We make teaching and research equipment and sell it to university labs from a catalogue. Customers ask for a mobile robot with two arms that can be raised and lowered, to handle objects in rooms laid out for people.

1. Volume: 100 a year. Parts and labour under €16,000 each; tooling under €12,000 in all.
2. Stretched out, each arm reaches at least 700 mm from shoulder to grip; nearer in, it can tilt and turn the hand freely. It handles 1.5 kg and objects up to 60 mm wide.
3. It picks up from the floor and sets down on a shelf 1.5 m high. Going from the lowest to the highest working position takes under 8 s. The height holds when power fails.
4. A camera follows the hands: 60° down, 25° to either side.
5. Chassis within 500 x 500 mm, height under 1.8 m, mass under 75 kg.
6. It drives at 1 m/s between workplaces on a level floor and turns on the spot. It takes 1:12 ramps and 6 mm door sills.
7. Standing with both hands loaded, it must not tip at 10° in any direction.
8. It runs two hours on 24 V. The battery is changed with one hand tool.
9. It charges at our present dock: two contacts 36 mm apart, 127 mm above the floor.
10. Emergency stop to ISO 13850, independent of any computer. The arms must not drop freely. A light knock at the front or a front corner stops the robot.
11. A lab technician can replace any arm drive with ordinary hex keys.
12. Dry indoor rooms, 10 to 35 °C.
13. We are a milling and sheet-metal shop. Two fitters assemble with hand tools; there are no alignment fixtures.

# The design

**Reaching floor and shelf**

1. **The shoulders travel, so the arms stay short.** Fixed shoulders 750 mm up would need √(750² + 350²) = 830 mm of arm to touch the floor 350 mm out. That arm would be dead straight, with no hand angle left. A column therefore carries the shoulders from 441 to 1,351 mm. Each arm is 270 + 290 + 90 + 150 = 800 mm to the grip, with six joints for any hand angle.

2. **A ball screw lifts.** A 1.27 N m servo drives a 16 x 10 screw 1:1 by toothed belt: 2π x 1.27 / 0.010 x 0.85 = 680 N. About 19 kg moves with both hands loaded, or 190 N. A trapezoidal screw of 16 x 4 would hold itself, but at 150 mm/s it turns 37.5 times a second, and its thread slides at π x 0.014 x 37.5 = 1.6 m/s, which heats and wears the nut. The ball screw can run back, so the motor has a spring brake.

3. **Milled faces replace fixtures.** Two size 15 rails sit on milled seats of an extruded spine, the right one against a shoulder. Dowels put the screw's bearings in line; the second of each pair stands in a slot, so hole scatter binds nothing. Stretched arms put about 80 N m on the carriage. Its blocks are 100 mm apart on each rail: 80 / 0.1 / 2 = 400 N a block, against 11.4 kN.

**Staying on the floor**

4. **Drive wheels rock with the rear castors.** Two hub wheels on a central axle turn the robot on the spot. With rigidly mounted castors and a ramp's foot under the axle, the front castors stand 164 / 12 = 13.7 mm up, and the drive wheels hang 13.7 x 172 / 336 = 7 mm in the air. So each wheel shares a swing arm with a rear castor, pivoted 100 mm behind the axle. The ramp needs 13.7 / 264, or 3.0°; the arm has 3.5° each way. The wheel takes 72 / 172 = 42 % of the arm's load. Preloaded gas springs oppose rearing, and rubber pads end the travel.

5. **Ballast fills the rear corners.** Six 20 mm steel plates of 0.9 kg each stand low behind the wheels. Each stack of three takes 60 of the 72 mm between pan and shell, so a fourth does not fit.

**What each drive must give**

6. **Two sizes of bought hollow actuator serve both arms and grippers.** Few types, and no joint brakes, help the price. The worst case is level and stretched: 1.5 x 9.81 x 0.80 = 11.8 N m, plus about 16 N m from the arm itself.

| Axis | Needed, N m | Rated / peak |
|---|---|---|
| J1, J2 | up to 28 | 12 / 28 |
| J3 | about 15 | 12 / 28 |
| J4, J5 | about 5 | 3 / 7 |
| J6 | little: it rolls the hand about its own axis | 3 / 7 |
| Gripper | 2 x 40 N x 0.009 m = 0.72 | 3, limited in its driver |
| Head tilt | 0.7 kg x 9.81 x 0.13 m = 0.9 | 2 / 4 |
| Head pan | acceleration only | 2 / 4 |
| Each wheel, 1:12 ramp | 67 kg x 9.81 x 0.083 x 0.085 / 2 = 2.3 | 6 / 15 |

A 700 mm arm would save only 1.5 N m of the payload's share. Larger drives would add mass high up, where tipping is already short. So a duty limit stands for now.

7. **Joints are forks.** At J2 and J3 one cheek is screwed and dowelled to the actuator's output; the other runs on a 17 x 26 bearing by a hollow stub axle. The dowels have a pulling thread, so a joint comes apart. A lug in a groove stops J1 before its leads wind up.

8. **Gripper and neck.** One pinion moves two opposed racks; the fingers ride on size 9 rails and open 70 mm. A 25 x 37 bearing takes the head's moment off the pan servo.

**Making 100 a year without injection moulds**

9. **Process follows shape.**
- Arm links, column plates and neck: milled 6061; wrist bracket and yoke 7075.
- Pan, deck, trays, brackets and ballast: laser-cut, bent where needed.
- Spine and column front: extrusions, for their long constant sections.
- Chassis shell: thermoformed ABS, with 3° of draft.
- Head, bumper, arm covers and most of the chest's shell: sintered PA12, which needs no tool.
- Stub axles, posts and motor caps: turned. Pinion and racks: gear-cut.

The formed shell and two extrusions are the main tooling.

10. **Bought:** actuators, servos, hub motors, castors, rails, ball screw, bearings, battery, lidar, cameras, computer, safety relay, contactors and switches.

**Power, leads and stopping**

11. **Main current runs in 10 mm² cores** behind the battery's 60 A fuse. An energy chain takes power and USB to the chest. In each arm, loose cores pass through the hollow joints with a service turn at each.

12. **Stopping is by relay.** One relay cuts the arms' supply and lays it across 0.22 ohm, so the motors brake the fall. The wheels ramp down and the lift brake closes; after 3 s two contactors in series open. Bumper switches face the front corners.

**Order of assembly**

1. Pan with posts, castors, swing arms, ballast and rear camera.
2. Shell, front tray with lidar and controller, insert, bumper, battery, hatch.
3. Spine with rails, screw, carriage, plates and motor; then the deck.
4. Column onto the posts; electronics, chain, panels and covers.
5. Chest, neck and head.
6. Arms from the shoulder outward, each lead threaded as its joint closes; the chest top last.

For service, the front tray slides out through the insert's opening with the shell in place. The column's side covers and then its rear panel come off for the electronics.

**Check against the brief**

1. Cost: not costed yet, neither parts and labour nor tooling; both have to be before release. Unbraked actuators in two sizes and printed covers serve it, but stronger arm drives, feet and brakes will raise it.
2. Reach 800 mm and opening 70 mm: met. Free tilting and turning of the hand nearer in: to be worked out within the joints' ranges; J5 has 105° each way. Payload 1.5 kg: missed as a continuous rating. It holds without limit only with the hand hanging within 0.3 m of J1 and J2; stretched level, for seconds, with nothing left to accelerate. J1 to J5 need drives continuously rated above the table's needs, worked out again with their own added weight and that of the gripper brakes.
3. Floor and shelf: within reach, as a hand pointing down needs the wrist only 441 − 240 = 201 mm under the lowest shoulder, and the shelf is 149 mm above the highest; at the shelf the payload limit above applies. Full stroke 910 / 150 = 6.1 s: met. Holding height: open. The brake must hold 190 x 0.010 / (2π) = 0.30 N m, which its data have to show, and the belt between it and the screw must be whole. A torn belt drops the chest: the screw needs its own spring brake, closing as soon as it outruns the motor. Its place has to be worked out: between the screw's end and the top cap only 8 mm are free.
4. Camera 64° down (68° of tilt, less the face's upward lean of 4°), 29° each side: met.
5. Chassis about 455 x 435 mm, height about 1,660 mm with the lift at its top, the head tilted up and the antenna folded: met. Mass was budgeted at 56 kg; the pieces add up to about 64 kg. Both are under 75, but without the drives, feet, castors and brakes asked for in this list; to be weighed with them.
6. Speed 1.2 m/s: met, but only with arms in and lift down; otherwise the controller allows 0.3 m/s. It turns on the spot: met. Ramp and sill: to be tested, because the drive wheels carry well under half of the weight and must give all the traction. Down the ramp the controller's 2 N m of braking a wheel is less than the slope's 2.3 N m: missed until that limit is raised, with tipping worked out again. From a standstill at a sill the front castors need √(31.5² − 25.5²) / 25.5 = 0.73 of their load as push, or 0.73 x 97 / 264 = 27 % of the weight. The drive wheels carry no more than that, so they would need a friction of 1: missed. Larger castors have to be worked out.
7. Tipping: missed. With the lift high and both loaded hands about 860 mm ahead of the axle, it is atan((164 − 75) / 713) = 7.1°, and slightly less with the arms fully stretched. With both loaded arms stretched straight back it is about 2°. The small footprint and the swing arms' pivots cost this margin. Software must limit poses and hold acceleration to 0.5 m/s². Before the arms reach out, four feet, folded within 500 x 500 mm, must swing out and down beyond castors and shell, over 75 + 713 x tan 10° = 201 mm ahead of and behind the axle; their sideways spread, and this distance with heavier arm drives, have to be worked out. No change asked for in this list is in the model below yet, and all of them hold up its release.
8. Two hours: to be tested; 24 x 18 = 432 Wh allows 216 W on average, which must also feed stronger arm drives and hold the spring brakes open. Battery behind two screws of one size: met.
9. Dock contacts 36 mm apart, 127 mm high: met.
10. Stop: missed for wheels and lift; the arms' circuit is to be tested, and ISO 13850's PL c worked out for its one unmonitored relay. Light knock: missed, because at 0.5 m/s² the robot rolls on 1.2² / (2 x 0.5) = 1.4 m, and the bumper gives 4 mm. Its switches must trip the immediate stop asked for here, and its travel must be sized for that. The arms' relay and the contactors need no computer, but for the first 3 s wheels and lift rely on their own controllers to stop. That misses the brief: the contactors must open at once, so that shorted wheel motors and the lift's brake stop it. How has to be worked out, because rolling wheels feed the cut-off rail, and can keep their drivers from shorting and the lift's brake open. Shorted motors still let it creep down a ramp, so the wheels need spring brakes to hold it there; tipping is to be tested with all of them closing at full speed. Unpowered arms sink, damped, and the grippers let go; park with the arms hanging. To keep hold of a load, each pinion needs a spring brake of at least 0.72 N m that a hand can still force open.
11. Hex keys only: met, with the dowel tools below, which are not in the model yet. J1 comes out after J2 and a chest panel, which three M3 socket screws hold. Two sunk M3 socket screws hold each arm cover and wrist cap over J2 to J5; snap legs would need a thin blade, and cross-head screws a screwdriver. The dowels of J2 and J3 stand 4 mm in the actuator's output. To draw them, each robot comes with an M3 x 20 socket screw, a sleeve 8 x 4.5 and 15 mm long to set under its head, and a 3 mm ring that lengthens the sleeve for the second pull. A dowel's thread is 6 mm deep; with 3 mm engaged at the start, two pulls draw 2 x 3 = 6 mm. The dowels sit tight in the cheek, so they must also be pressed back: for this come a second M3 x 20 screw and a 6 mm bar, with two holes 13.5 mm apart and between them, on one face and 1.8 mm off their line, a nose 3.5 mm wide and 2 mm high. Both screws go through the bar into the output's threads on either side of the dowel. The bar's flat face drives the dowel 4 mm, flush with the 8 mm cheek, and the nose drives it the last 2 mm. The screws hold by 20 - 6 - 4 - 8 = 2 mm at the start and 6 mm at the end, in threads 7 mm deep.
12. Climate: to be tested. Shielded bearings and close gaps are the main seals.
13. No alignment fixtures: met by dowels and shoulders.

design.py (build123d, millimetres) builds the pieces and their assembly, and ends with product, the parts list, where each made piece names the folder of its shop programs. Its other words: bodies: what moves as one, the first standing still; joins: how the copies of a body hold; joints: a tree, each at 0 in the pose drawn; stops: copies that meet at the end of a range; couples: gears, screws, belts and cables; followers: pushed along until they touch; rolls: how it runs on the floor; cables: drawn only; order: each copy with the way it comes from, and how far; show: about six seconds of the product at work; along: threaded on before the wire is fixed; yearly: how many are made in a year; spec: the ratings, loads, sizes and flows of such a product; drives: what moves each axis; tools: tool points with their payload. Part 1 of 6:

FILE: design.py
"""Mobile lifting dual-arm robot: chassis, column, chest, head and two six-axis arms. x forward, y left, z up."""

import functools
import math
from collections import defaultdict
from contextlib import contextmanager

from build123d import *


# ---------------------------------------------------------------- chassis
WHEEL_D, WHEEL_W, TRACK = 170, 46, 334
SHELL_LOW, SHELL_TOP, SHELL_WALL, SHELL_DRAFT, SHELL_EDGE = 25, 188, 2.8, 3, 7
SHELL_PLAN = (-213, 221, 205, 84)  # rear, front, half width and corner radius at the lower rim
BULGE_PLAN, BULGE_EDGE, BULGE_BLEND = (-209, 200, 216, 100), 14, 12  # the swell over each wheel, rounded at its crest and blended at its root
BULGE_ROOT = (190, [(-260, 0), (116, 0), (80, 158, 55), (-260, 158)])
BULGE_CREST = (220, [(-260, 0), (62, 0), (50, 134, 35), (-260, 134)])
SHELL_SCREWS, SHELL_SCREW_Z = ((-92, BULGE_PLAN[2]), (119, SHELL_PLAN[2])), 34
INSERT_BACK, INSERT_EDGE = 158, [(-149, 200), (-133, 105, 22), (133, 105, 22), (149, 200)]
LIDAR_SLOT, LIDAR_X, LIDAR_D, LIDAR_H, LIDAR_HOLES = (127, 138, 180), 150, 76, 40, 40
LOW_CAMERA_X, LOW_CAMERA_Z = 208, 122
APRON_HALF, APRON_TOP = 186, 91  # opening behind the bumper
CORNER_LIGHT = [(140, 187.5), (172, 187.5, 45), (199, 154), (172, 171, 45)]
LAMP_AT, LAMP_TURN, LAMP, LAMP_D, LAMP_PITCH = (170.5, 174.5), -32, (24, 7, 5), 5, 8  # LED module under each corner light
BUMPER_PLAN = [(130, -212), (226, -212, 82), (243, 0, 1500), (226, 212, 82), (130, 212)]
BUMPER_TOP, BUMPER_WALL, BUMPER_TURN, BUMPER_TRAVEL = 96, 3, 50, 4
BUMPER_MOUNTS, MOUNT_D, MOUNT_H, BUMPER_LUG_T = [(200, -82), (200, 82), (160, 0)], 15, 15, 7
MICRO_L, MICRO_H, MICRO_T, MICRO_HX, MICRO_HY = 27.8, 15.9, 10.3, 22.2, 10.3  # V3 microswitch and its two holes
MICRO_HINGE, MICRO_LEVER, MICRO_TILT, MICRO_SWING, MICRO_PLUNGER = -11.5, 50, 6.9, 6.8, 6.3
MICRO_PRELOAD = 1.5  # degrees that the bumper's finger holds the lever in; it clicks at about 3.6
# The bumper's two fingers are hexagon standoffs in slotted grooves. Each is slid up to its switch's click, backed off 1.5 and tightened.
# Each switch faces its corner, so that a knock from ahead or from its side trips it after 2 of the bumper's 4 mm.
TRIP_AT, TRIP_REACH, TRIP_TURN = (187, 70), 40, 45
TRIP_FLATS, TRIP_L, TRIP_SUNK, TRIP_SET = 7, 15, 1.5, 2  # a finger, its groove's depth, and how far it can be set each way
PAN_Z, PAN_T, PAN_BEND, TAB_W = 105, 8, 12, 24
PAN_TOP = PAN_Z + PAN_T
PAN_REAR, PAN_FRONT, PAN_HALF, PAN_WINDOWS = -184, 210, 176, ((-140, -12, -72, 72, 15), (42, 116, -70, 70, 10))
FRONT_CASTOR, REAR_CASTOR_X, BOSS_PCD = (180, 126), -156, 28  # as far out as they can swivel under shell and bumper
CASTOR_D, CASTOR_W, CASTOR_H, CASTOR_OFF = 63, 20, 80, 16  # wheel, tread, height, and axle behind the swivel
CASTOR_HEAD, CASTOR_CUP, CASTOR_KING, CASTOR_STEM = 40, 6, 12, (10, 15)  # swivel bearing and threaded stem
CASTOR_HUB, CASTOR_AXLE, CASTOR_T = 24, 6, 2.5  # fork
# Each swing arm is a rocker between a drive wheel and the rear castor on its side. The wheel takes 42 % of its load, and rises or drops 6: enough for a 1:12 ramp's foot and crest.
# The pivot lies 97 behind the body's mass centre with the arms hanging or folded, and 43 with both stretched straight back. It is further behind the axle than above the floor, so that braking does not jack the chassis up.
# A preloaded gas spring stands on its own stop over each tail. It takes no load off the wheel on a level floor, and opposes and damps rearing from the first degree on.
PIVOT_X, PIVOT_Z, SWING_Y, SWING_W, SWING_TRAVEL = -100, 60, 130, 20, 3.5
GAS_X, GAS_D, GAS_L, GAS_ROD, GAS_STROKE = -168, 16, 55, 6, 10  # screwed into the pan until its rod touches
STRIKER, STRIKER_X = (6, 16), GAS_X - 1  # a hardened pin in the tail, standing on the castor's head, takes the rod's tip
STOP_PAD, STOP_PAD_X, SWING_CLEAR = (12, 6), (66, -34), 1.5  # rubber pads end the travel that far before metal meets
AXLE_D, PIVOT_D, BUSH_D, PIVOT_BOSS, PIVOT_BLOCK = 16, 10, 14, 13, (40, 25)
BATTERY, BATTERY_REAR, BATTERY_LOW, BATTERY_SOCKET = (210, 156, 70), -208, 32, (22, 80, 26)  # it slides in from behind, onto its socket
STRAP_X, STRAP_T, STRAP_HALF, FOAM, HATCH, HATCH_Z, HATCH_T = (-180, -10), 1.5, 94, (30, 10, 4), (216, 80), 67, 2
WEIGHT_PLAN, WEIGHT_T, WEIGHT_COUNT, WEIGHT_BOLTS = (-148, 54), 20, 3, [(-172, 102), (-165, 150)]  # front and inner edge of the plates that balance the outstretched arms
CONTROLLER, CONTROLLER_X, DOCK_X, DOCK_Z, DOCK_PITCH = (150, 60, 58), 62, -194, PAN_TOP + 14, 36
REAR_CAMERA_X, REAR_CAMERA_Z = -201, 160  # finds the dock, and watches the way back; with the battery out it comes down through the pan's window
SLED_T, SLED_PLAN, SLED_BOLTS = 4, (28, 180, -87, 87, 5), [(171, -77), (171, 77)]  # the tray that draws controller, lidar and front camera out through the insert's opening
SLED_TOP, INSERT_SCREW_Z = PAN_TOP + SLED_T, sum(LIDAR_SLOT[1:]) / 2  # two screws in the lidar's slot hold the insert to the front posts
POST_D, POST_X, POST_Y = 18, 142, 118
DECK_TOP, DECK_T, DECK_PLAN = 232, 8, (-200, 214, -187, 187, 70)
RISER_X, RISER_D, BUSH_HOLE, WIDE_BUSH_HOLE = -152, 25, 10, 13  # cable ways: from chassis to column, for bare leads, for leads with plugs

# ---------------------------------------------------------------- column
COLUMN_REAR, COLUMN_FRONT, COLUMN_HALF, COLUMN_TOP = -185, 65, 63, 1592
COVER_TOP, COVER_T, REAR_T = 1568, 1, 1.5
COVER_PATH, COVER_BENDS = [(52, -64.5), (-29.5, -146), (-135, -146), (-186, -95)], (49, 24)
COVER_SCREW_Z, COVER_SCREW_IN = [330 + 300 * k for k in range(5)], (9, 11)
SLOT_Y, SLOT_W, SLOT_Z = 46, 10, (285, 1495)
LIGHT_W, LIGHT_Z = 10, (441, 1341)
FRONT_T, LEG_T, LEG_END, LEG_SCREW_X = 2.5, 2, 20, 28
ANTENNA_AT, ANTENNA_H, ANTENNA_L = (-27, -29), 44, 165
FOOT_T, PLATE_PLAN = 12, (COLUMN_REAR + REAR_T, 55, LEG_T - COLUMN_HALF, COLUMN_HALF - LEG_T, 3)
SPINE_LOW, SPINE_TOP, SPINE_FACE, SPINE_BACK, SPINE_HALF, SPINE_WALL = DECK_TOP + FOOT_T, 1525, 12, -50, 50, 2.5
SPINE_PORTS = [(x, s * y) for x, y in ((6.5, 38), (-44, 44)) for s in (-1, 1)]
SPINE_DOWELS, SPINE_PIN = [(6.5, -28.5), (6.5, 28.5)], (3, 12)  # they put the screw's bearings in line with the rails
SPINE_SLOT_DEEP = SPINE_PIN[1] / 2 + 1  # in foot plate and top plate
SPINE_PAD, RAIL_SEATS = 2, (-45.5, 46)  # the rails' seats are milled out of pads; the right rail is pushed against its shoulder, and the left follows it
DECK_BOLTS = [(x, s * y) for x, y in ((40, 40), (-62, 28), (-168, 42)) for s in (-1, 1)]
DECK_DOWELS = [(42, 0), (-64, 0)]
GUSSET_T, GUSSET_Z, GUSSET_X = 8, (40, 80, 120), (-80, -135)
HEAD_PLATE_T, MOTOR_PLATE_T, CAP_SCREW_X, REAR_SCREW_Y = 20, 8, (-20, -150), 52
PLATE_TOP = SPINE_TOP + HEAD_PLATE_T
RAIL_Y, RAIL_LOW, RAIL_L, RAIL_PITCH, RAIL_H, BLOCK_Z, BLOCK_HOLES = 38, 346, 1100, 60, 28, 50, 26  # size 15 profile rail
SCREW_X, SCREW_D, SCREW_LEAD, NUT_D, NUT_PCD, NUT_BLOCK_H = 14, 16, 10, 28, 38, 40  # ball screw 16 x 10
PULLEY_TEETH, BELT_PITCH, BELT_L, BELT_W, BELT_Z = 30, 3, 300, 15, 1563.5  # HTD 3M
KEYS, KEY_L = {10: (3, 1.8), 14: (5, 3)}, 16  # DIN 6885 A: width, and depth in a shaft of that size
MOTOR_X, MOTOR_PCD = SCREW_X - (BELT_L - PULLEY_TEETH * BELT_PITCH) / 2, 70  # 60 mm servo flange
CARRIAGE_X, CARRIAGE_T, CARRIAGE_HALF, CARRIAGE_H = SPINE_FACE + RAIL_H, 10, 56, 164
WEB_T, WEB_H, WEB_Z, WEB_PITCH, WEB_SUNK = 8, 40, 37, 26, 1
LIFT_UP, LIFT_DOWN, BUFFER_H = 40, 870, 15
SENSOR_Y, SENSOR_L, SENSOR_GAP, SENSOR_EARLY = 7, 60, 1, 3  # M8 limit sensors: they see the nut block that far before the buffers
TRAY_Z, TRAY_HALF, TRAY_T, TRAY_SCREW_Z, EAR_Y = (434, 1306), 70, 3, (441, 748, 1070, 1230), 62
TRAY_FACE = SPINE_BACK - TRAY_T
COMPUTER, LIFT_DRIVER, CONVERTER, NET_SWITCH, SAFETY_RELAY = (112, 116, 54), (112, 76, 34), (112, 56, 30), (112, 62, 26), (96, 56, 45)
COMPUTER_Z, LIFT_DRIVER_Z, CONVERTER_Z, NET_SWITCH_Z, SAFETY_RELAY_Z, POWER_BOARD_Z = 952, 806, 700, 1125, 1274, 496  # with room for plugs between them
CONTACTOR, CONTACTOR_Y, CONTACTOR_Z, CONTACTOR_FOOT, CONTACTOR_STUD = (40, 50, 44), 34, 608, 2.5, (10, 8)  # its two studs: off its middle, and high
POWER_BOARD, BOARD_T, SPACER_H = (132, 100), 1.6, 6
POWER_PLUGS = {"chassis": (-15, -38), "converter": (15, -38), "stop": (45, -38), "wheels": (-36, 38), "lift": (-13, 38), "chest": (55, 30), "arm stop": (47, 44)}
POWER_STUDS, STUD_H, MAIN_CORE_D = {"plus": (-56, -32), "minus": (-34, -39), "to contactors": (-56, -15), "from contactors": (-56, 5)}, 10.5, 6.2  # M5 studs for the lugs of 10 mm2 cores
DRIVE_FUSES, FUSE_PEG = {"chest": (8, 18.5), **{name: (POWER_PLUGS[name][0], 18.5) for name in ("wheels", "lift")}}, 2.4  # ATO fuse holders, each with a peg
CHAIN_Y, CHAIN_X, CHAIN_R, CHAIN_Z, CHAIN_LOOP_Z = -102, -25, 55, 1030, 840
STOP_BUTTON_Z, RESET_Z, MAIN_SWITCH_Z, SERVICE_Z = 1350, 1290, 385, 1236
RESET_D, RESET_HEAD, RESET_BUTTON, RESET_TRAVEL, RESET_DEEP = 22, (25, 2.2), 17, 3, 30  # push button for a 22 mm hole
MAIN_PLATE, MAIN_BODY, MAIN_HOLES, MAIN_SHAFT, MAIN_TURN, MAIN_POLES = (64, 6), (58, 48), 48, 12, 60, (28.4, 41.2)  # rotary cam switch: plate and body, square and deep
LACING_Z, LACING_X, LACING_W, LACING_FOOT = (564, 869, 1212), -128, 16, 59  # bars that the column's leads are tied to

# ---------------------------------------------------------------- chest and head; heights from the shoulders
SHOULDER_Z, ARM_SPLAY, ARM_OFFSET, PAD = 1311, 45, -37, 110  # PAD and the next sizes run outward along J1, ARM_OFFSET across it
CHEST_BACK, CHEST_FACE, CHEST_END, CHEST_WALL, PANEL_RIM, NOSE_R, ARM_HOLE = 87, 190, -117, 3, 2, 32, 92
CHEST_SIDE = [(-60, -87), (228, -87, 40), (275, -62), (275, -34), (236, -34, 10), (206, 42, 130), (138, 91, 70), (-60, 91)]
CHEST_END_VIEW = [(CHEST_END - 30, -59), (-70, -87.5, 60), (300, -87.5), (300, 91.5), (-62, 91.5, 60), (CHEST_END - 30, 69)]
POD_PLAN, POD_TOP, NECK_HOLE = [(140, -96), (280, 0, NOSE_R - 0.2), (140, 96)], 77, 78
FRAME_X, FRAME_T, FRAME_H, FRAME_END, FRAME_BEND, LUG_Z = 88, 8, 124, -86, 12, 53
PANEL_SCREW_OUT, PANEL_SCREW_Z, CHIN_SCREW = 172, (-52, 60), (70, 176)
SHELF_Z, SHELF_T, SHELF_SCREWS = -1, 4, [(y, z) for y in (-20, 20) for z in (28, 48)]
CHEST_BOARD, CHEST_BOARD_X, HUB, HUB_Z = (60, 66), 132, (62, 44, 22), -32
USB_SHELL, USB_GRIP, HUB_PORTS = (12, 4.5, 9), (16, 8, 28), [(y, -10) for y in (-20, 0, 20)]  # USB-A; the hub's sockets face forward
CHEST_PLUGS = {"supply": (-16, -17), "right arm": (13, -25.5), "left arm": (13, 16), "hub": (-12, 27), "neck": (25.5, -7), "ring": (25, 6)}
NECK_X, TILT_Z, SERVO, SERVO_AXIS, HORN_PCD = 204, 86, (46, 28, 34), 11, 16
SERVO_FEET, SERVO_SIDE = [(x, y) for x in (8, -32) for y in (-11, 11)], [(x, z) for x in (-28, -14) for z in (-6, 6)]
PAN_BEARING, NECK_BLOCK, NECK_BOLTS_APART, NOSE_LUG_T = (25, 37, 7), (46, 48, 44), (30, 39), 5  # bearing 6805 takes the head's moment off the pan servo
FORK_SIDE, FORK_CHEEK, STALK_TOP, STALK_HOLES = [(-24, -13, 5), (27, -13, 5), (25, 12, 20), (16, 31, 8), (-18, 31, 2)], 4, 52, (14, 18)
HEAD_SIDE = [(63, 46), (84, 72), (75, 213), (-31, 215), (-61, 100), (-35, 60)]  # from the tilt axis: chin, belt, brow, and back again
HEAD_HALF, HEAD_WALL, HEAD_RIM, HOOD_CORNER = (52, 68, 57), 2.4, 5, 12
RING_UP, RING_D, RING_W, EYE_UP, EYE, CAMERA = 38, 84, 8, 104, (80, 20), (90, 25, 25)
BEZEL_W, BEZEL_H = 3.5, 1.5  # raised rim round the head's camera
HEAD_POSTS = [(y, z) for z, half in ((110, 52), (196, 30)) for y in (-half, half)]

# ---------------------------------------------------------------- arm; x runs along each link, y to the side that it folds to
SHOULDER, UPPER_ARM, FOREARM, FLANGE, GRIP_POINT = 113, 270, 290, 90, 150
J2_POSE, J3_POSE, J4_POSE, J6_POSE, OPENING, OPENING_MAX = 7.5, 51.5, 90, {-1: -48, 1: 36}, 64, 70
J2_ZERO, J3_ZERO = -68, 158  # link angles at which the controller reads zero
ACT_D, ACT_LONG, ACT_SHORT, OUT_D, OUT_H, ACT_BORE = 56, 54, 48, 35, 2, 12
FRONT_PCD, REAR_PCD, OUT_PCD, REAR_PILOT, SOCKET_IN = 46, 38, 27, 30, 10
DRUM_BORE, DOWEL_D, DOWEL_L, DOWEL_IN = ACT_D + 0.03, 4, 10, 4  # H7 on the case, which centres it on the idler bearing; dowels with a pulling thread
XT30, XT30_LENGTHS, GH, CAN_BESIDE = (5.2, 10.2), (6, 6.4, 2.2), (4.2, 3.8, 5.7), 6.5  # AMASS XT30U: section; nose, body and boot. JST GH, two poles
PLUG_WAY, CORE_D = 12, 1.7  # the narrowest way that the plugs are threaded through, and one core of the bus
FIT, LEAD_IN = 0.06, 0.5  # play of a pilot, and the chamfer at its mouth
DOWEL_SLOT = (1, 0.05)  # the second dowel of a pair stands in a slot that points at the first: its room along and across
FOOT_SQUARE, FOOT_HOLES, FOOT_FLANGE, FOOT_D, FOOT_SEAT, FOOT_WALL = 84, 70, 8, 64, 68, 4
J1_RANGE, J1_OVERRUN = (-180, 120), 2  # a lug on the foot runs in a groove behind the shoulder's disc, whose ends stop J1 just past its range
J1_LUG_R, J1_LUG_ARC, J1_LUG_W, J1_LUG_H, J1_LUG_PLAY, J1_GROOVE_DEEP = 28.5, (87, 93), 6, 4, 0.3, 3.5
DRUM_D, FORK_GAP, FORK_OUT, SLOT_R = 62, 33, 41, 8.5
DRUM_RIM, DRUM_TOP = OUT_H - FORK_GAP, FORK_GAP - 1
DISC_D, DISC_FACE, DISC_T = 84, -34, 6
IDLER = (17, 26, 5)  # bearing 6803
IDLER_SEAT = IDLER[1] - 0.02  # N7
STUB_D, STUB_FLANGE, STUB_T, STUB_PCD = 20, 37, 2.5, 28
KNEE_OUT, KNEE_IN, ELBOW_TURN, UPPER_SLOT, LINK_WALL = (188, -56), (195, -20), 26, 37, 3.5
UPPER_HEIGHTS = [(-40, FORK_OUT), (38, FORK_OUT), (190, 18), (204, 18), (231, 24), (300, 24)]
FORE_FLAT, FORE_END, FORE_SLOT, FORE_SLOT_TURN, CONE_END, NECK_SPIGOT, NECK_PCD = 22, 166, 40, -27, 204, 24, 18
COVER_RISE, COVER_WALL = 6.2, 1.6
UPPER_VENT, FORE_FLUTE = (46, 176, 4.5, 3.5), (4, 2.5, 0.5)  # slit in the upper arm's covers: from, to, off their inner edge, wide; flute in the forearm's: from, half wide, deep
UPPER_PEGS, UPPER_WEB = {1: [(60, -22), (165, -41)], -1: [(60, 2), (182, -36)]}, (-1.5, 1.5)  # idler side, drive side
FORE_PEGS, FORE_WEB = {1: [(66, -11), (86, 9.5)], -1: [(68, 8), (92, -7.5)]}, (-8, -5)
PILLAR_D, PILLAR_FLOOR = 12, 2.5  # a cover's pillar, and its floor under the screw's head
COVER_FEET, COVER_FOOT_D, COVER_LUG = [(-13, -20.5), (-13, 20.5)], 6, (10, 4.5, 3)  # a lug's length, width, and depth in the link's pocket
UPPER_LUGS, FORE_LUGS = (52, 182), (74, 103)
BLEND = 8.5  # inside corners that a 16 mm cutter leaves
WRIST_HOLE, WRIST_SCREWS, WRIST_CAP_T = 19, [(-16, 0), (25, 0)], 3.5  # the hole over J5's leads, and the cap that is screwed on over it
CAP_D, CAP_T, TOOL_FLANGE_L = 48, 8, 18
WRIST_OUT, WRIST_CHEEK, WRIST_HALF, DROP_TIP, DROP_R = -26.5, 6, 22, 36, 23.5
YOKE_IN, YOKE_T, YOKE_END, YOKE_BRIDGE, YOKE_SCREWS = -28.5, 5, 71, 7, [(36.5, -14), (36.5, 14)]
GRIP_L, GRIP_W, GRIP_PLATE, GRIP_WINDOW = 144, 40, 5, (31, 57, -13, 13, 4.5)
BED_SEAT, BED_T, BED_SLOT, BED_SHOULDER, BED_END = 14, 5, 19, 1.2, (66.5, 6.5)  # the bed carries both rails from end to end; its dowel and two screws at each end
MINI_RAIL, MINI_L, MINI_Y, MINI_PITCH, MINI_SINK = (9, 6.5), 130, 14.5, 20, 3.5  # size 9 profile rail
MINI_BLOCK, MINI_LONG, MINI_H, MINI_GAP, MINI_HOLES = (18.9, 20), 28.9, 10, 2, (10, 15)  # a block bears 7.4 N m; the peak grip at the fingertip puts 1.9 on it
MODULE, PINION_TEETH, RACK_Z, RACK_SPAN, RACK_FOOT, BLOCK_AT = 1, 18, (7, 13), (-41, 26), 12, 15
GRIP = (40, 50)  # N on each finger, rated and peak
SLIDER_T, PAD_T, FINGER_BASE, FINGER_TIP, FINGER_SCREW = 4, 1.5, (28, 26), 99, (9, 13)
FINGER_WAY, FINGER_SILL = 6, 58  # the way to each screw, and the height at which it opens through the flank, over a blunt sill
STEM_W, STEM_PLAY, STEM_IN, SLIDER_LIP = 8, 0.08, 1.5, 1.5  # the slider's stem sits in a groove of the rack, and its lip bears on a block's datum side: they set the mesh

CLEAR = {2: 2.4, 2.5: 2.9, 3: 3.4, 4: 4.5, 5: 5.5, 6: 6.6, 8: 9}  # ISO 273
CAP_HEAD = {2: 3.8, 2.5: 4.5, 3: 5.5, 4: 7, 5: 8.5, 6: 10, 8: 13}  # ISO 4762
KEY = {2: 1.5, 2.5: 2, 3: 2.5, 4: 3, 5: 4, 6: 5, 8: 6}
PITCH = {2: 0.4, 2.5: 0.45, 3: 0.5, 4: 0.7, 5: 0.8, 6: 1, 8: 1.25, 10: 1.5, 16: 2}
UP, DOWN, FORE, AFT, LEFT, RIGHT = (0, 0, 1), (0, 0, -1), (1, 0, 0), (-1, 0, 0), (0, 1, 0), (0, -1, 0)
CUT, KEEP, HANGING = Mode.SUBTRACT, Mode.INTERSECT, (Align.CENTER, Align.CENTER, Align.MAX)
ALONG_X = Plane((0, 0, 0), x_dir=LEFT, z_dir=FORE).location  # lays a piece's z along a link
FLIP = Rot(180, 0, 0)


# ================================================================ sketches and hole patterns
def sin(degrees):
    return math.sin(math.radians(degrees))


def cos(degrees):
    return math.cos(math.radians(degrees))


def tan(degrees):
    return math.tan(math.radians(degrees))


def level(z):
    return Plane.XY.offset(z)


def flank(y):
    """Sketches in x and z; extrudes toward -y."""
    return Plane.XZ.offset(-y)


def across(x):
    """Sketches in y and z; extrudes toward +x."""
    return Plane.YZ.offset(x)


def rect(x0, x1, y0, y1, r=0):
    return [(x0, y0, r), (x1, y0, r), (x1, y1, r), (x0, y1, r)]


def centred(length, width, r=0):
    return rect(-length / 2, length / 2, -width / 2, width / 2, r)


def mirrored(half):
    """An outline from its half on one side of the first axis."""
    return half + [(c[0], -c[1], *c[2:]) for c in reversed(half) if c[1]]


def outline(plane, corners):
    """A polygon of corners (u, v), or (u, v, radius) where they are rounded."""
    points, turns = [Vector(c[0], c[1]) for c in corners], []
    for k, (corner, p) in enumerate(zip(corners, points)):
        r = corner[2] if len(corner) > 2 else 0
        back, on = (points[k - 1] - p).normalized(), (points[(k + 1) % len(points)] - p).normalized()
        half = back.get_angle(on) / 2
        turns.append((p + back * (r / tan(half)), p + (back + on).normalized() * (r / sin(half) - r), p + on * (r / tan(half))) if r else (p,))
    with BuildSketch(plane) as sketch:
        with BuildLine():
            for before, turn in zip(turns[-1:] + turns, turns):
                if (turn[0] - before[-1]).length > 1e-6:
                    Line(before[-1], turn[0])
                if len(turn) > 1:
                    ThreePointArc(*turn)
        make_face()
    return sketch.sketch


def disc(plane, d, *centres, bore=0):
    with BuildSketch(plane) as sketch:
        with Locations(*(centres or [(0, 0)])):
            Circle(d / 2)
            if bore:
                Circle(bore / 2, mode=CUT)
    return sketch.sketch


def hexagon(plane, flats):
    with BuildSketch(plane) as sketch:
        RegularPolygon(flats / 2, 6, major_radius=False)
    return sketch.sketch


def arc_slot(plane, r, start, end, width):
    with BuildSketch(plane) as sketch:
        with BuildLine():
            path = CenterArc((0, 0), r, start, end - start)
        SlotArc(path, width)
    return sketch.sketch


def blended(plane, corners, d, centre, r):
    """A polygon and a circle as one outline, rounded where the two cross."""
    with BuildSketch(plane) as sketch:
        add(outline(Plane.XY, corners))
        with Locations(centre):
            Circle(d / 2)
        fillet([v for v in sketch.vertices() if abs(math.dist((v.X, v.Y), centre) - d / 2) < 1e-4 and abs(v.Y - centre[1]) > 1e-4], r)
    return sketch.sketch


def section(*corners):
    """Half the section of a turned piece, as (radius, z)."""
    return outline(Plane.XZ, list(corners))


def shifted(corners, by, closed=True):
    """The corners moved to the left of their run: inward on an anticlockwise outline."""
    points, out = [Vector(c[0], c[1]) for c in corners], []
    for k, (corner, p) in enumerate(zip(corners, points)):
        a, b = (p - points[k - 1]).normalized(), (points[(k + 1) % len(points)] - p).normalized()
        a, b = (b if k == 0 and not closed else a), (a if k == len(points) - 1 and not closed else b)
        q = p + Vector(-a.Y - b.Y, a.X + b.X) * (by / (1 + a.dot(b)))
        r = corner[2] if len(corner) > 2 else 0
        out.append((q.X, q.Y, max(r - math.copysign(1, a.cross(b).Z) * by, 0) if r else 0))
    return out


def bent(plane, path, thickness, *radii):
    """The section of bent sheet: one face follows the path, the metal lies to its left; radii are inside radii."""
    face = [path[0]]
    for a, p, b, r in zip(path, path[1:], path[2:], radii * len(path)):
        left = (p[0] - a[0]) * (b[1] - p[1]) > (p[1] - a[1]) * (b[0] - p[0])
        face.append((*p, r + thickness * left))
    face.append(path[-1])
    return outline(plane, face + shifted(face, thickness, closed=False)[::-1])


def touch(point, centre, r, side):
    """Where a line from the point touches the circle, on its left (1) or right (-1) as seen from the centre."""
    dx, dy = point[0] - centre[0], point[1] - centre[1]
    angle = math.atan2(dy, dx) + side * math.acos(r / math.hypot(dx, dy))
    return (centre[0] + r * math.cos(angle), centre[1] + r * math.sin(angle))


def seats(way, points, z=None):
    """Places of holes or screws on a face that looks that way."""
    return [Plane(p if z is None else (*p, z), z_dir=way).location for p in points]


def grid(a, b, at=(0, 0)):
    return [(at[0] + i * a / 2, at[1] + j * b / 2) for i in (-1, 1) for j in (-1, 1)]


def circle(pcd, count, start=0, at=(0, 0)):
    return [(at[0] + pcd / 2 * cos(start + 360 * k / count), at[1] + pcd / 2 * sin(start + 360 * k / count)) for k in range(count)]


def within(frame, places):
    return [frame * place for place in places]


def sunk(places, depth):
    return [place * Pos(0, 0, -depth) for place in places]


def drill(places, d, depth):
    """Plain holes; one at a screw's own diameter is tapped, one at a dowel's is reamed."""
    with Locations(*places):
        Cylinder(d / 2, depth, align=HANGING, mode=CUT)


def counterbore(places, screw, depth, head):
    drill(places, CLEAR[screw], depth)
    drill(places, math.ceil(CAP_HEAD[screw] * 2 + 0.9) / 2, head)


def countersink(places, screw, depth):
    """For ISO 10642 heads."""
    drill(places, CLEAR[screw], depth)
    with Locations(*places):
        Cone(screw / 2, 1.12 * screw, 0.62 * screw, align=HANGING, mode=CUT)


def pilot_bore(place, d, depth):
    """A locating bore with its lead-in."""
    drill([place], d, depth)
    with Locations(place):
        Cone(d / 2, d / 2 + LEAD_IN, LEAD_IN, align=HANGING, mode=CUT)


def dowel_slot(z, dowels, d):
    """For the second of two dowels: it takes up the scatter of their distance, and still sets the angle."""
    (x0, y0), (x, y), (along, play) = *dowels, DOWEL_SLOT
    return outline(Plane((x, y, z), x_dir=(x - x0, y - y0, 0), z_dir=UP), centred(d + along, d + play, (d + play) / 2))


def tapped(places, d, depth):
    """The threads of a bought unit, for the product."""
    return [{"male": False, "d": d, "pitch": PITCH[d], "from": tuple(p.position), "to": tuple(q.position)} for p, q in zip(places, sunk(places, depth))]


def stud(d, start, end, pitch=0):
    return [{"male": True, "d": d, "pitch": pitch or PITCH[d], "from": (0, 0, start), "to": (0, 0, end)}]


# ================================================================ chassis
def shell_lean(z):
    return (z - SHELL_LOW) * tan(SHELL_DRAFT)


def shell_plan(plan, z, wall):
    rear, front, half, r = plan
    return outline(level(z), shifted(rect(rear, front, -half, half, r), wall + shell_lean(z)))


@functools.cache
def hull(wall, low=SHELL_LOW):
    """The chassis' body without its swells, that far under the skin."""
    with BuildPart() as body:
        loft([shell_plan(SHELL_PLAN, z, wall) for z in (low, SHELL_TOP - wall)], ruled=True)
        fillet(body.edges().group_by(Axis.Z)[-1], SHELL_EDGE - wall)
    return body.part


def creases(part, least=20):
    """The edges at which two faces meet at more than that angle."""
    normals = defaultdict(list)
    for face in part.faces():
        for edge in face.edges():
            normals[edge].append(face.normal_at(edge @ 0.5))
    return [edge for edge, pair in normals.items() if pair[0].get_angle(pair[-1]) > least]


def swelled_hull(wall, low=SHELL_LOW):
    with BuildPart() as swell:
        loft([outline(flank(y - wall), shifted(corners, 0.4 * wall)) for y, corners in (BULGE_ROOT, BULGE_CREST)], ruled=True)
        extrude(outline(flank(BULGE_ROOT[0] - wall), shifted(BULGE_ROOT[1], 0.4 * wall)), 20)
        loft([shell_plan(BULGE_PLAN, z, wall) for z in (low, SHELL_TOP)], ruled=True, mode=KEEP)
    with BuildPart() as body:
        add(hull(wall, low))
        add(swell.part)
        add(swell.part.mirror(Plane.XZ))
        crests = [e for f in body.faces() if abs(f.center().Y) > SHELL_PLAN[2] - 2 - wall and f.geom_type != GeomType.BSPLINE for e in f.edges()]
        fillet([e for f in body.faces().filter_by(GeomType.BSPLINE) for e in f.edges() if e in crests], BULGE_EDGE - wall)
        fillet([e for e in creases(body.part) if e.center().Z > low + 1], BULGE_BLEND + wall)
    return body.part


POSTS = grid(2 * POST_X, 2 * POST_Y)
SHELL_SEATS = [Plane((x, s * (y - shell_lean(SHELL_SCREW_Z)), SHELL_SCREW_Z), z_dir=(0, s * cos(SHELL_DRAFT), sin(SHELL_DRAFT))).location for x, y in SHELL_SCREWS for s in (-1, 1)]
DOCK_SEATS = seats(AFT, [(SHELL_PLAN[0], s * DOCK_PITCH / 2, DOCK_Z) for s in (-1, 1)])
FRONT_CUT, APRON = across(INSERT_BACK), rect(-APRON_HALF, APRON_HALF, SHELL_LOW - 12, APRON_TOP, 10)
CORNER_LIGHT_T = 1.5
LAMPS_AT = [Pos(LAMP_AT[0], s * LAMP_AT[1], SHELL_TOP - SHELL_WALL) * Rot(0, 0, s * LAMP_TURN) for s in (-1, 1)]
LAMP_DOMES = [(k * LAMP_PITCH, 0) for k in (-1, 0, 1)]
HATCH_AT = Plane((SHELL_PLAN[0] + shell_lean(HATCH_Z), 0, HATCH_Z), x_dir=RIGHT, z_dir=(-cos(SHELL_DRAFT), 0, sin(SHELL_DRAFT))).location
HATCH_BOLTS = [(s * (HATCH[0] / 2 - 10), 15) for s in (-1, 1)]
HATCH_SEATS = within(HATCH_AT, seats(UP, HATCH_BOLTS, 0))
REAR_CUT = across(SHELL_PLAN[0] - 1)
DOOR = rect(-BATTERY[1] / 2 - 3, BATTERY[1] / 2 + 3, SHELL_LOW - 12, BATTERY_LOW + BATTERY[2] + 3, 5)
REAR_EYE = rect(-EYE[0] / 2, EYE[0] / 2, REAR_CAMERA_Z - EYE[1] / 2, REAR_CAMERA_Z + EYE[1] / 2, 6)


def make_chassis_shell():
    with BuildPart() as shell:
        add(swelled_hull(0))
        add(swelled_hull(SHELL_WALL, SHELL_LOW - 5), mode=CUT)
        extrude(outline(FRONT_CUT, INSERT_EDGE), 80, mode=CUT)
        extrude(outline(FRONT_CUT, APRON), 90, mode=CUT)
        drill(seats(UP, POSTS, SHELL_TOP), POST_D + 2, 5)
        drill(seats(UP, [(RISER_X, 0)], SHELL_TOP), RISER_D, 5)
        drill(sunk(SHELL_SEATS + HATCH_SEATS, -1), CLEAR[4], 6)
        drill(DOCK_SEATS, 20, 12)  # for the dock's pins
        drill([seat for at in LAMPS_AT for seat in within(at, seats(UP, LAMP_DOMES, SHELL_WALL))], LAMP_D, 4)
        for opening in (DOOR, REAR_EYE):
            extrude(outline(REAR_CUT, opening), 14, mode=CUT)
    return shell.part


def make_corner_light():
    with BuildPart() as lens:
        extrude(outline(level(0), CORNER_LIGHT), CORNER_LIGHT_T)
    return lens.part


INSERT_SEATS = seats(FORE, [(POST_X + POST_D / 2 + 4, y, INSERT_SCREW_Z) for y in (-POST_Y, POST_Y)])


def make_front_insert():
    half, low, high = LIDAR_SLOT
    back = LIDAR_X - LIDAR_D / 2 - 8
    with BuildPart() as skin:
        add(hull(0))
        extrude(outline(FRONT_CUT.offset(0.3), shifted(INSERT_EDGE, 0.3)), 80, mode=KEEP)
    with BuildPart() as tunnel:
        extrude(outline(level(low - 2.4), mirrored([(back - 2.4, -45), (185, -half - 3), (230, -half - 3)])), high - low + 4.4)
        add(hull(3), mode=KEEP)
    with BuildPart() as insert:
        add(skin.part)
        add(hull(SHELL_WALL + 1.5), mode=CUT)
        extrude(outline(level(SHELL_TOP - SHELL_WALL - 0.1), rect(INSERT_BACK - 5, INSERT_BACK + 6, -138, 138)), -2.4)  # tucks under the shell's top
        add(tunnel.part)
        extrude(disc(across(POST_X + 5), 13, *[(y, INSERT_SCREW_Z) for y in (-POST_Y, POST_Y)]), 39)  # saddles on the posts
        extrude(disc(level(low), POST_D, *POSTS[2:]), high - low, mode=CUT)
        counterbore(sunk(INSERT_SEATS, -35), 4, 45, 35)
        extrude(outline(level(low), mirrored([(back, -44), (186, -half), (230, -half)])), high - low, mode=CUT)
        extrude(outline(level(low - 5), rect(back - 5, LOW_CAMERA_X - CAMERA[2] + 6, -41, 41, 3)), 8, mode=CUT)  # round the lidar's stand
        extrude(outline(level(low), rect(back - 5, back + 5, -41, 41)), high - low, mode=CUT)  # open behind, so that it draws off past the lidar
        extrude(outline(Plane(LOW_CAMERA_AT), centred(EYE[0], EYE[1] - 2, 6)), 20, mode=CUT)
    return insert.part


BUMPER_LUG = PAN_Z - MOUNT_H
TRIPS, TRIP_R = [(TRIP_AT[0], s * TRIP_AT[1]) for s in (-1, 1)], TRIP_FLATS / 2 / cos(30)
TRIPS_AT = [Pos(x, y, BUMPER_LUG - TRIP_SUNK) * Rot(0, 0, math.copysign(TRIP_TURN, y)) for x, y in TRIPS]


def make_bumper():
    """Built askew by BUMPER_TURN, as it lies in the printer."""
    turn, rear = Rot(0, 0, -BUMPER_TURN), BUMPER_PLAN[0][0]
    longer = [(rear - 20, BUMPER_PLAN[0][1]), *BUMPER_PLAN[1:-1], (rear - 20, BUMPER_PLAN[-1][1])]

    def skin(wall, low):
        return [outline(Plane(turn * Pos(0, 0, z)), shifted(longer, wall + lean)) for z, lean in ((low, 0), (BUMPER_TOP - 6 - wall / 2, 5), (BUMPER_TOP - wall, 11))]

    with BuildPart() as bumper:
        loft(skin(0, SHELL_LOW), ruled=True)
        loft(skin(BUMPER_WALL, SHELL_LOW - 1), ruled=True, mode=CUT)
        extrude(outline(Plane(turn * Pos(0, 0, BUMPER_TOP - 10)), shifted(rect(SHELL_PLAN[0], SHELL_PLAN[1] + BUMPER_TRAVEL - 3, -SHELL_PLAN[2], SHELL_PLAN[2], SHELL_PLAN[3]), shell_lean(BUMPER_TOP) - 3)), 30, mode=CUT)
        for (x, y), half in [(at, 16) for at in BUMPER_MOUNTS] + [(at, 10) for at in TRIPS]:  # lugs
            extrude(outline(Plane(turn * Pos(0, 0, BUMPER_LUG)), rect(x - 10, 260, y - half, y + half, 3)), -BUMPER_LUG_T)
        loft(skin(0, SHELL_LOW), ruled=True, mode=KEEP)
        extrude(outline(Plane(turn * flank(250).location), [(rear, 0), (300, 0), (300, BUMPER_TOP + 1), (rear, BUMPER_TOP + 1, 24)]), 500, mode=KEEP)
        for at in TRIPS_AT:  # a groove keeps each finger from turning while it is set in the slot
            extrude(outline(Plane(turn * at), centred(2 * (TRIP_R + TRIP_SET) + 0.4, TRIP_FLATS + 0.4, 1)), TRIP_SUNK, mode=CUT)
            extrude(outline(Plane(turn * at), centred(CLEAR[4] + 2 * TRIP_SET, CLEAR[4], CLEAR[4] / 2)), -BUMPER_LUG_T, mode=CUT)
        drill(within(turn, seats(UP, BUMPER_MOUNTS, BUMPER_LUG)), CLEAR[4], BUMPER_LUG_T)
    return bumper.part


FRONT_CASTORS = [(FRONT_CASTOR[0], s * FRONT_CASTOR[1]) for s in (-1, 1)]
BOSS_BOLTS = [p for at in FRONT_CASTORS for p in circle(BOSS_PCD, 3, 0, at)]
PIVOT_Y = SWING_Y - SWING_W / 2 - 0.1 - PIVOT_BLOCK[1] / 2
PIVOT_BOLTS = [(-13, 0), (13, 0)]
STRAP_BOLTS = [(x, s * (STRAP_HALF - 6)) for x in (STRAP_X[0] + 20, STRAP_X[1] - 20) for s in (-1, 1)]
SOCKET_X = BATTERY_REAR + BATTERY[0] + BATTERY_SOCKET[0] / 2
SOCKET_BOLTS, SOCKET_LEADS = [(0, -34), (0, 34)], [(0, -19), (0, 0), (0, 19)]  # a bush each for plus, minus and the charging pair
STAND_X, STAND_W, STAND_LEG = 120, 70, 32
STAND_BOLTS = [(STAND_X - 17, y) for y in (-9, 9)]
REAR_STAND_X, REAR_STAND_W = REAR_CAMERA_X + CAMERA[2], 60
REAR_STAND_BOLTS = [(REAR_STAND_X + 15, y) for y in (-22, 22)]
DOCK_BOLTS = [(0, -8), (0, 8)]
LEVER_AT = Pos(MICRO_HINGE, MICRO_H / 2 + 0.25, MICRO_T / 2)
LEVER_TOUCH = (LEVER_AT * Rot(0, 0, MICRO_TILT - MICRO_PRELOAD) * Pos(TRIP_REACH, 0.92 + TRIP_R * cos(MICRO_TILT - MICRO_PRELOAD), 0)).position
SWITCHES_AT = [Plane((x, y, PAN_Z - MICRO_T * (s > 0)), x_dir=(sin(TRIP_TURN), -s * cos(TRIP_TURN), 0), z_dir=(0, 0, s)).location * Pos(-LEVER_TOUCH.X, -LEVER_TOUCH.Y, 0) for s, (x, y) in zip((-1, 1), TRIPS)]
SWITCH_BOLTS = [tuple((at * Pos(s * MICRO_HX / 2, -s * MICRO_HY / 2, 0)).position)[:2] for at in SWITCHES_AT for s in (-1, 1)]
SWITCH_LEADS = seats(UP, [(138, -52), (138, 52)], PAN_TOP)
WHEEL_LEADS = seats(UP, [(2, -100), (2, 100)], PAN_TOP)


def ears(size):
    """Screw holes in the ears of a boxed unit."""
    return grid(size[0] + 12, size[1] - 16)


def moved(points, x, y=0):
    return [(x + p[0], y + p[1]) for p in points]


CONTROLLER_AT = Pos(CONTROLLER_X, 0, SLED_TOP) * Rot(0, 0, 90)


def both_sides(points):
    return [(x, s * y) for s in (-1, 1) for x, y in points]


def wall_path(wall, *heights):
    return [(wall - SHELL_WALL - shell_lean(z), z) for z in heights]


def hanging_flange(plane, wall, edge, low, width):
    """A tab of the pan, bent down along the shell's wall."""
    extrude(bent(plane, wall_path(wall, low, PAN_TOP) + [(edge - 1, PAN_TOP)], PAN_T, PAN_BEND), width)


def make_chassis_pan():
    well, camera = WHEEL_D / 2 + 12, STAND_FRONT - 4
    plan = [(DOCK_X - 6, -40, 4), (PAN_REAR, -40, 4), (PAN_REAR, -PAN_HALF, 50), (-well, -PAN_HALF), (-well, -142, 4), (well, -142, 4), (well, -PAN_HALF), (PAN_FRONT, -PAN_HALF, 66), (PAN_FRONT, -48, 4), (camera, -48, 4)]
    with BuildPart() as pan:
        extrude(outline(level(PAN_Z), mirrored(plan)), PAN_T)
        for window in PAN_WINDOWS:
            extrude(outline(level(PAN_Z), rect(*window)), PAN_T, mode=CUT)
        with BuildPart(mode=Mode.PRIVATE) as flanges:  # for the shell; the rear one has a toe that reaches past the wheel
            (rear_x, rear_y), (front_x, front_y), low = *SHELL_SCREWS, SHELL_LOW + 2
            hanging_flange(across(front_x - TAB_W / 2), front_y, PAN_HALF, low, TAB_W)
            hanging_flange(across(-well - TAB_W / 2), rear_y, PAN_HALF, low, TAB_W / 2)
            extrude(bent(across(-well), wall_path(rear_y, low, low + 16), PAN_T), well + rear_x + 8)
        add([flanges.part, flanges.part.mirror(Plane.XZ)])
        for y, _ in HATCH_BOLTS:  # and for the hatch
            hanging_flange(Plane((0, y - 10, 0), x_dir=AFT, z_dir=LEFT), -SHELL_PLAN[0], -PAN_REAR, HATCH_Z + 6, 20)
        drill(sunk(SHELL_SEATS + HATCH_SEATS, SHELL_WALL - 0.5), 4, PAN_T + 1)
        countersink(seats(DOWN, POSTS, PAN_Z), 6, PAN_T)
        drill(seats(UP, both_sides(moved(PIVOT_BOLTS, PIVOT_X, PIVOT_Y)), PAN_TOP), CLEAR[6], PAN_T)
        drill(seats(UP, both_sides(WEIGHT_BOLTS), PAN_TOP), 6, PAN_T)
        drill(seats(UP, both_sides([(GAS_X, SWING_Y)]), PAN_TOP), GAS_D, PAN_T)
        drill(seats(UP, BOSS_BOLTS, PAN_TOP), CLEAR[5], PAN_T)
        drill(seats(UP, BUMPER_MOUNTS + STRAP_BOLTS + SLED_BOLTS, PAN_TOP), 4, PAN_T)
        countersink(seats(DOWN, REAR_STAND_BOLTS, PAN_Z), 3, PAN_T)
        countersink(seats(DOWN, moved(DOCK_BOLTS, DOCK_X), PAN_Z), 4, PAN_T)  # the battery slides past these
        drill(seats(UP, moved(SOCKET_BOLTS, SOCKET_X), PAN_TOP), CLEAR[4], PAN_T)
        drill(seats(UP, SWITCH_BOLTS, PAN_TOP), 3, PAN_T)
        drill(SWITCH_LEADS, BUSH_HOLE, PAN_T)
        drill(WHEEL_LEADS + seats(UP, moved(SOCKET_LEADS, SOCKET_X), PAN_TOP), WIDE_BUSH_HOLE, PAN_T)
    return pan.part


PAN_OVER_PIVOT = PAN_Z - PIVOT_Z


def make_pivot_block():
    length, width = PIVOT_BLOCK
    with BuildPart() as block:
        side = [(PIVOT_BOSS - 2, -PIVOT_BOSS, PIVOT_BOSS - 1), (length / 2, PAN_OVER_PIVOT - 20), (length / 2, PAN_OVER_PIVOT)]
        extrude(outline(flank(width / 2), side + [(-x, *rest) for x, *rest in reversed(side)]), width)
        pilot_bore(seats(LEFT, [(0, width / 2, 0)])[0], BUSH_D, width)
        drill(seats(UP, PIVOT_BOLTS, PAN_OVER_PIVOT), 6, 18)
    return block.part


AXLE_AT, AXLE_FLAT = (-PIVOT_X, WHEEL_D / 2 - PIVOT_Z), AXLE_D / 2 - 1
TAIL_AT, SWING_END = (REAR_CASTOR_X - PIVOT_X, CASTOR_H - PIVOT_Z), 20
AXLE_SCREWS = seats(FORE, [(AXLE_AT[0] + SWING_END, y, AXLE_AT[1]) for y in (-4.5, 4.5)])


def landing(x, gap=STOP_PAD[1]):
    """A point on the swing arm's back that is that far under the pan at the end of its travel."""
    return (x, (PAN_OVER_PIVOT - gap - abs(x) * sin(SWING_TRAVEL)) / cos(SWING_TRAVEL))


STOP_PADS_AT = [Pos(x, 0, landing(x)[1]) * Rot(0, math.copysign(SWING_TRAVEL, x), 0) for x in STOP_PAD_X]
GAS_Z, STRIKER_AT = CASTOR_H + STRIKER[1] + GAS_STROKE, (STRIKER_X - PIVOT_X, 0)

def make_swing_arm():
    (x, z), (tail, seat) = AXLE_AT, TAIL_AT
    under = [(tail - SWING_END, seat), (tail + 32, seat, 8), (-11, -PIVOT_BOSS - 2, 11), (x - 16, z - 14, 15), (x + SWING_END, z - 14, 4)]
    back = [landing(x + SWING_END, SWING_CLEAR), (*landing(x - 10, SWING_CLEAR), 8), (*landing(x - 21), 8), landing(0), landing(tail - SWING_END)]
    with BuildPart() as arm:
        extrude(outline(flank(SWING_W / 2), under + back), SWING_W)
        drill(seats(LEFT, [(0, SWING_W / 2, 0)]), 8, SWING_W)
        drill(seats(LEFT, [(x, SWING_W / 2, z)]), AXLE_D, SWING_W)
        drill(AXLE_SCREWS, 6, SWING_END)
        drill(seats(DOWN, [(tail, 0, seat)]), CASTOR_STEM[0], PAN_OVER_PIVOT - seat)
        drill(seats(DOWN, [STRIKER_AT], seat), *STRIKER)
    return arm.part


BOSS_L = PAN_Z - CASTOR_H


def make_castor_boss():
    with BuildPart() as boss:
        extrude(disc(level(0), CASTOR_HEAD), BOSS_L)
        chamfer(boss.edges().filter_by(GeomType.CIRCLE), LEAD_IN)
        drill([Pos(0, 0, BOSS_L)], CASTOR_STEM[0], BOSS_L)
        drill(seats(UP, circle(BOSS_PCD, 3), BOSS_L), 5, 14)
    return boss.part


def make_counterweight():
    front, inner = WEIGHT_PLAN
    with BuildPart() as weight:
        extrude(shell_plan(SHELL_PLAN, 0, SHELL_WALL + shell_lean(SHELL_TOP) - shell_lean(0) + 1), WEIGHT_T)
        extrude(outline(level(0), rect(-250, front, inner, 250, 4)), WEIGHT_T, mode=KEEP)
        drill([Pos(-POST_X, POST_Y, WEIGHT_T)], POST_D + 4, WEIGHT_T)
        drill([Pos(GAS_X, SWING_Y, WEIGHT_T)], GAS_D + 2, WEIGHT_T)
        drill(seats(UP, WEIGHT_BOLTS, WEIGHT_T), CLEAR[6], WEIGHT_T)
    return weight.part


POST_L, POST_HOLE = DECK_TOP - DECK_T - PAN_TOP, 18


def make_post():
    with BuildPart() as post:
        extrude(disc(level(0), POST_D), POST_L)
        chamfer(post.edges().filter_by(GeomType.CIRCLE), LEAD_IN)
        drill(seats(UP, [(0, 0, POST_L)]) + seats(DOWN, [(0, 0, 0)]), 6, POST_HOLE)
        drill(seats(FORE, [(POST_D / 2, 0, INSERT_SCREW_Z - PAN_TOP)]), 4, POST_D)  # for the front insert; a pin in it holds the post square while its screws are tightened
    return post.part


def make_battery_hatch():
    with BuildPart() as hatch:
        extrude(outline(level(0), centred(*HATCH, 8)), HATCH_T)
        drill(seats(UP, HATCH_BOLTS, HATCH_T), CLEAR[4], HATCH_T)
    return hatch.part


def make_battery_strap():  # a channel under the pan, in which the battery slides
    y = BATTERY[1] / 2 + 0.5
    with BuildPart() as strap:
        extrude(bent(across(STRAP_X[0]), [(STRAP_HALF, PAN_Z), (y, PAN_Z), (y, BATTERY_LOW), (-y, BATTERY_LOW), (-y, PAN_Z), (-STRAP_HALF, PAN_Z)], STRAP_T, STRAP_T), STRAP_X[1] - STRAP_X[0])
        drill(seats(UP, STRAP_BOLTS, PAN_Z), CLEAR[4], STRAP_T)
        drill(seats(UP, REAR_STAND_BOLTS, BATTERY_LOW), 8, STRAP_T)  # driver holes
    return strap.part


STAND_TOP, STAND_FRONT = LIDAR_SLOT[1], LOW_CAMERA_X - CAMERA[2]
CAMERA_HOLES = [(-22.5, 0), (22.5, 0)]
LOW_CAMERA_AT = Plane((LOW_CAMERA_X, 0, LOW_CAMERA_Z), x_dir=LEFT, z_dir=FORE).location
LIDAR_BOLTS = grid(LIDAR_HOLES, LIDAR_HOLES, (LIDAR_X, 0))
LIDAR_LEAD = (LIDAR_X - 8, 6)
REAR_CAMERA_AT = Plane((REAR_CAMERA_X, 0, REAR_CAMERA_Z), x_dir=RIGHT, z_dir=AFT).location


def make_controller_tray():
    with BuildPart() as tray:
        extrude(outline(level(PAN_TOP), rect(*SLED_PLAN)), SLED_T)
        extrude(outline(level(PAN_TOP), rect(CONTROLLER_X - 20, CONTROLLER_X + 26, -70, 70, 8)), SLED_T, mode=CUT)
        extrude(outline(level(PAN_TOP), rect(STAND_X + 2, PAN_FRONT, -68, 68, 8)), SLED_T, mode=CUT)  # round the bumper switches' leads
        drill(seats(UP, SLED_BOLTS, SLED_TOP), CLEAR[4], SLED_T)
        drill(seats(UP, STAND_BOLTS, SLED_TOP) + within(CONTROLLER_AT, seats(UP, ears(CONTROLLER), 0)), 3, SLED_T)
    return tray.part


def make_sensor_stand():
    with BuildPart() as stand:
        extrude(bent(flank(STAND_W / 2), [(STAND_FRONT, LOW_CAMERA_Z - 7), (STAND_FRONT, STAND_TOP), (STAND_X - 2, STAND_TOP), (STAND_X - 2, SLED_TOP + 2), (STAND_X - 25, SLED_TOP + 2)], 2, 2), STAND_W)
        extrude(outline(level(PAN_TOP), mirrored([(0, -STAND_LEG / 2), (STAND_X + 4, -STAND_LEG / 2), (STAND_X + 4, -STAND_W), (PAN_FRONT, -STAND_W)])), 40, mode=KEEP)  # a driver passes beside the leg
        drill(seats(UP, STAND_BOLTS, SLED_TOP + 2), CLEAR[3], 2)
        drill(seats(UP, LIDAR_BOLTS, STAND_TOP), CLEAR[3], 2)
        drill(seats(UP, [LIDAR_LEAD], STAND_TOP), WIDE_BUSH_HOLE, 2)  # for the lidar's plug and lead
        drill(within(LOW_CAMERA_AT, seats(UP, CAMERA_HOLES, -CAMERA[2])), CLEAR[3], 2)
    return stand.part


def make_camera_stand():
    with BuildPart() as stand:
        extrude(bent(flank(REAR_STAND_W / 2), [(REAR_STAND_X, REAR_CAMERA_Z + 8), (REAR_STAND_X, PAN_TOP), (REAR_STAND_X + 24, PAN_TOP)], 2, 2), REAR_STAND_W)
        drill(seats(UP, REAR_STAND_BOLTS, PAN_TOP + 2), 4.2, 2)  # for clinch nuts
        drill(within(REAR_CAMERA_AT, seats(UP, CAMERA_HOLES, -CAMERA[2])), CLEAR[3], 2)
    return stand.part


def make_deck():
    with BuildPart() as deck:
        extrude(outline(level(-DECK_T), rect(*DECK_PLAN)), DECK_T)
        countersink(seats(UP, POSTS, 0), 6, DECK_T)
        countersink(seats(DOWN, DECK_BOLTS, -DECK_T), 8, DECK_T)
        drill(seats(UP, DECK_DOWELS, 0), 6, DECK_T)
        drill(seats(UP, [(RISER_X, 0)], 0), RISER_D, DECK_T)
    return deck.part


# ================================================================ column
SPINE_L = SPINE_TOP - SPINE_LOW
SPINE_OUTLINE = mirrored([(SPINE_BACK, -SPINE_HALF, 2), (SPINE_FACE + SPINE_PAD, -SPINE_HALF, 1), (SPINE_FACE + SPINE_PAD, -24, 1), (-14, -24, 2)])
SPINE_VOID = mirrored([(SPINE_BACK + SPINE_WALL, -38, 2), (-38, -38, 3), (-38, SPINE_WALL - SPINE_HALF, 2), (1, SPINE_WALL - SPINE_HALF, 3), (1, -24 - SPINE_WALL, 3), (-14 - SPINE_WALL, -24 - SPINE_WALL, 4)])
RAIL_HOLES = [RAIL_LOW + 10 + RAIL_PITCH * k for k in range(RAIL_L // RAIL_PITCH + 1)]
LIFT_ENDS = ((SHOULDER_Z + LIFT_UP + CARRIAGE_H / 2 + BUFFER_H, 1), (SHOULDER_Z - LIFT_DOWN - CARRIAGE_H / 2 - BUFFER_H, -1))
STOP_PLACES = [Plane((SPINE_FACE, s * RAIL_Y, z), x_dir=FORE, z_dir=(0, 0, way)).location for z, way in LIFT_ENDS for s in (-1, 1)]
STOP_T, STOP_W, STOP_REACH = 10, 14, CARRIAGE_X + CARRIAGE_T / 2 - SPINE_FACE
STOP_SCREWS = seats(FORE, [(STOP_T, 0, z) for z in (23, 37)])
NUT_BLOCK_BACK = SCREW_X - 25
SENSOR_SEATS = seats(AFT, [(SPINE_BACK, SENSOR_Y, SHOULDER_Z + way * (travel + NUT_BLOCK_H / 2 - SENSOR_EARLY)) for way, travel in ((1, LIFT_UP), (-1, LIFT_DOWN))])
GUSSET_SEATS = [seat for s in (-1, 1) for seat in seats((0, s, 0), [(SPINE_PORTS[2][0], s * SPINE_HALF, SPINE_LOW + z) for z in GUSSET_Z])]
GUSSET_FEET = [(x, s * (SPINE_HALF + GUSSET_T / 2)) for x in GUSSET_X for s in (-1, 1)]
TRAY_SEATS = seats(AFT, [(SPINE_BACK, y, z) for _, y in SPINE_PORTS[2:] for z in TRAY_SCREW_Z])
LEG_Z = (DECK_TOP + FOOT_T / 2, SPINE_TOP + HEAD_PLATE_T / 2)
REAR_Z = (DECK_TOP + FOOT_T / 2, PLATE_TOP - MOTOR_PLATE_T / 2)


def side_seats(xs, z):
    """On both long edges of the foot plate or the top plate."""
    return [seat for s in (-1, 1) for seat in seats((0, s, 0), [(x, s * PLATE_PLAN[3], z) for x in xs])]


def rear_seats(z):
    return seats(AFT, [(PLATE_PLAN[0], s * REAR_SCREW_Y, z) for s in (-1, 1)])


def make_spine():
    with BuildPart() as spine:
        extrude(outline(level(SPINE_LOW), SPINE_OUTLINE), SPINE_L)
        extrude(outline(level(SPINE_LOW), SPINE_VOID), SPINE_L, mode=CUT)
        extrude(outline(across(SPINE_FACE), rect(*RAIL_SEATS, SPINE_LOW, SPINE_TOP)), SPINE_PAD, mode=CUT)
        drill(seats(UP, SPINE_PORTS, SPINE_TOP) + seats(DOWN, SPINE_PORTS, SPINE_LOW), 6, 24)
        drill(seats(UP, SPINE_DOWELS, SPINE_TOP) + seats(DOWN, SPINE_DOWELS, SPINE_LOW), SPINE_PIN[0], SPINE_PIN[1] / 2)
        drill(seats(FORE, [(SPINE_FACE, s * RAIL_Y, z) for s in (-1, 1) for z in RAIL_HOLES]), 4, 11)
        drill([seat for place in STOP_PLACES for seat in within(place, sunk(STOP_SCREWS, STOP_T))], 5, 11)
        drill(SENSOR_SEATS, 8, SPINE_WALL)
        drill(sunk(SENSOR_SEATS, 10), CLEAR[8], 30)
        drill(GUSSET_SEATS, 5, 12)
        drill(TRAY_SEATS, 4, 12)
    return spine.part
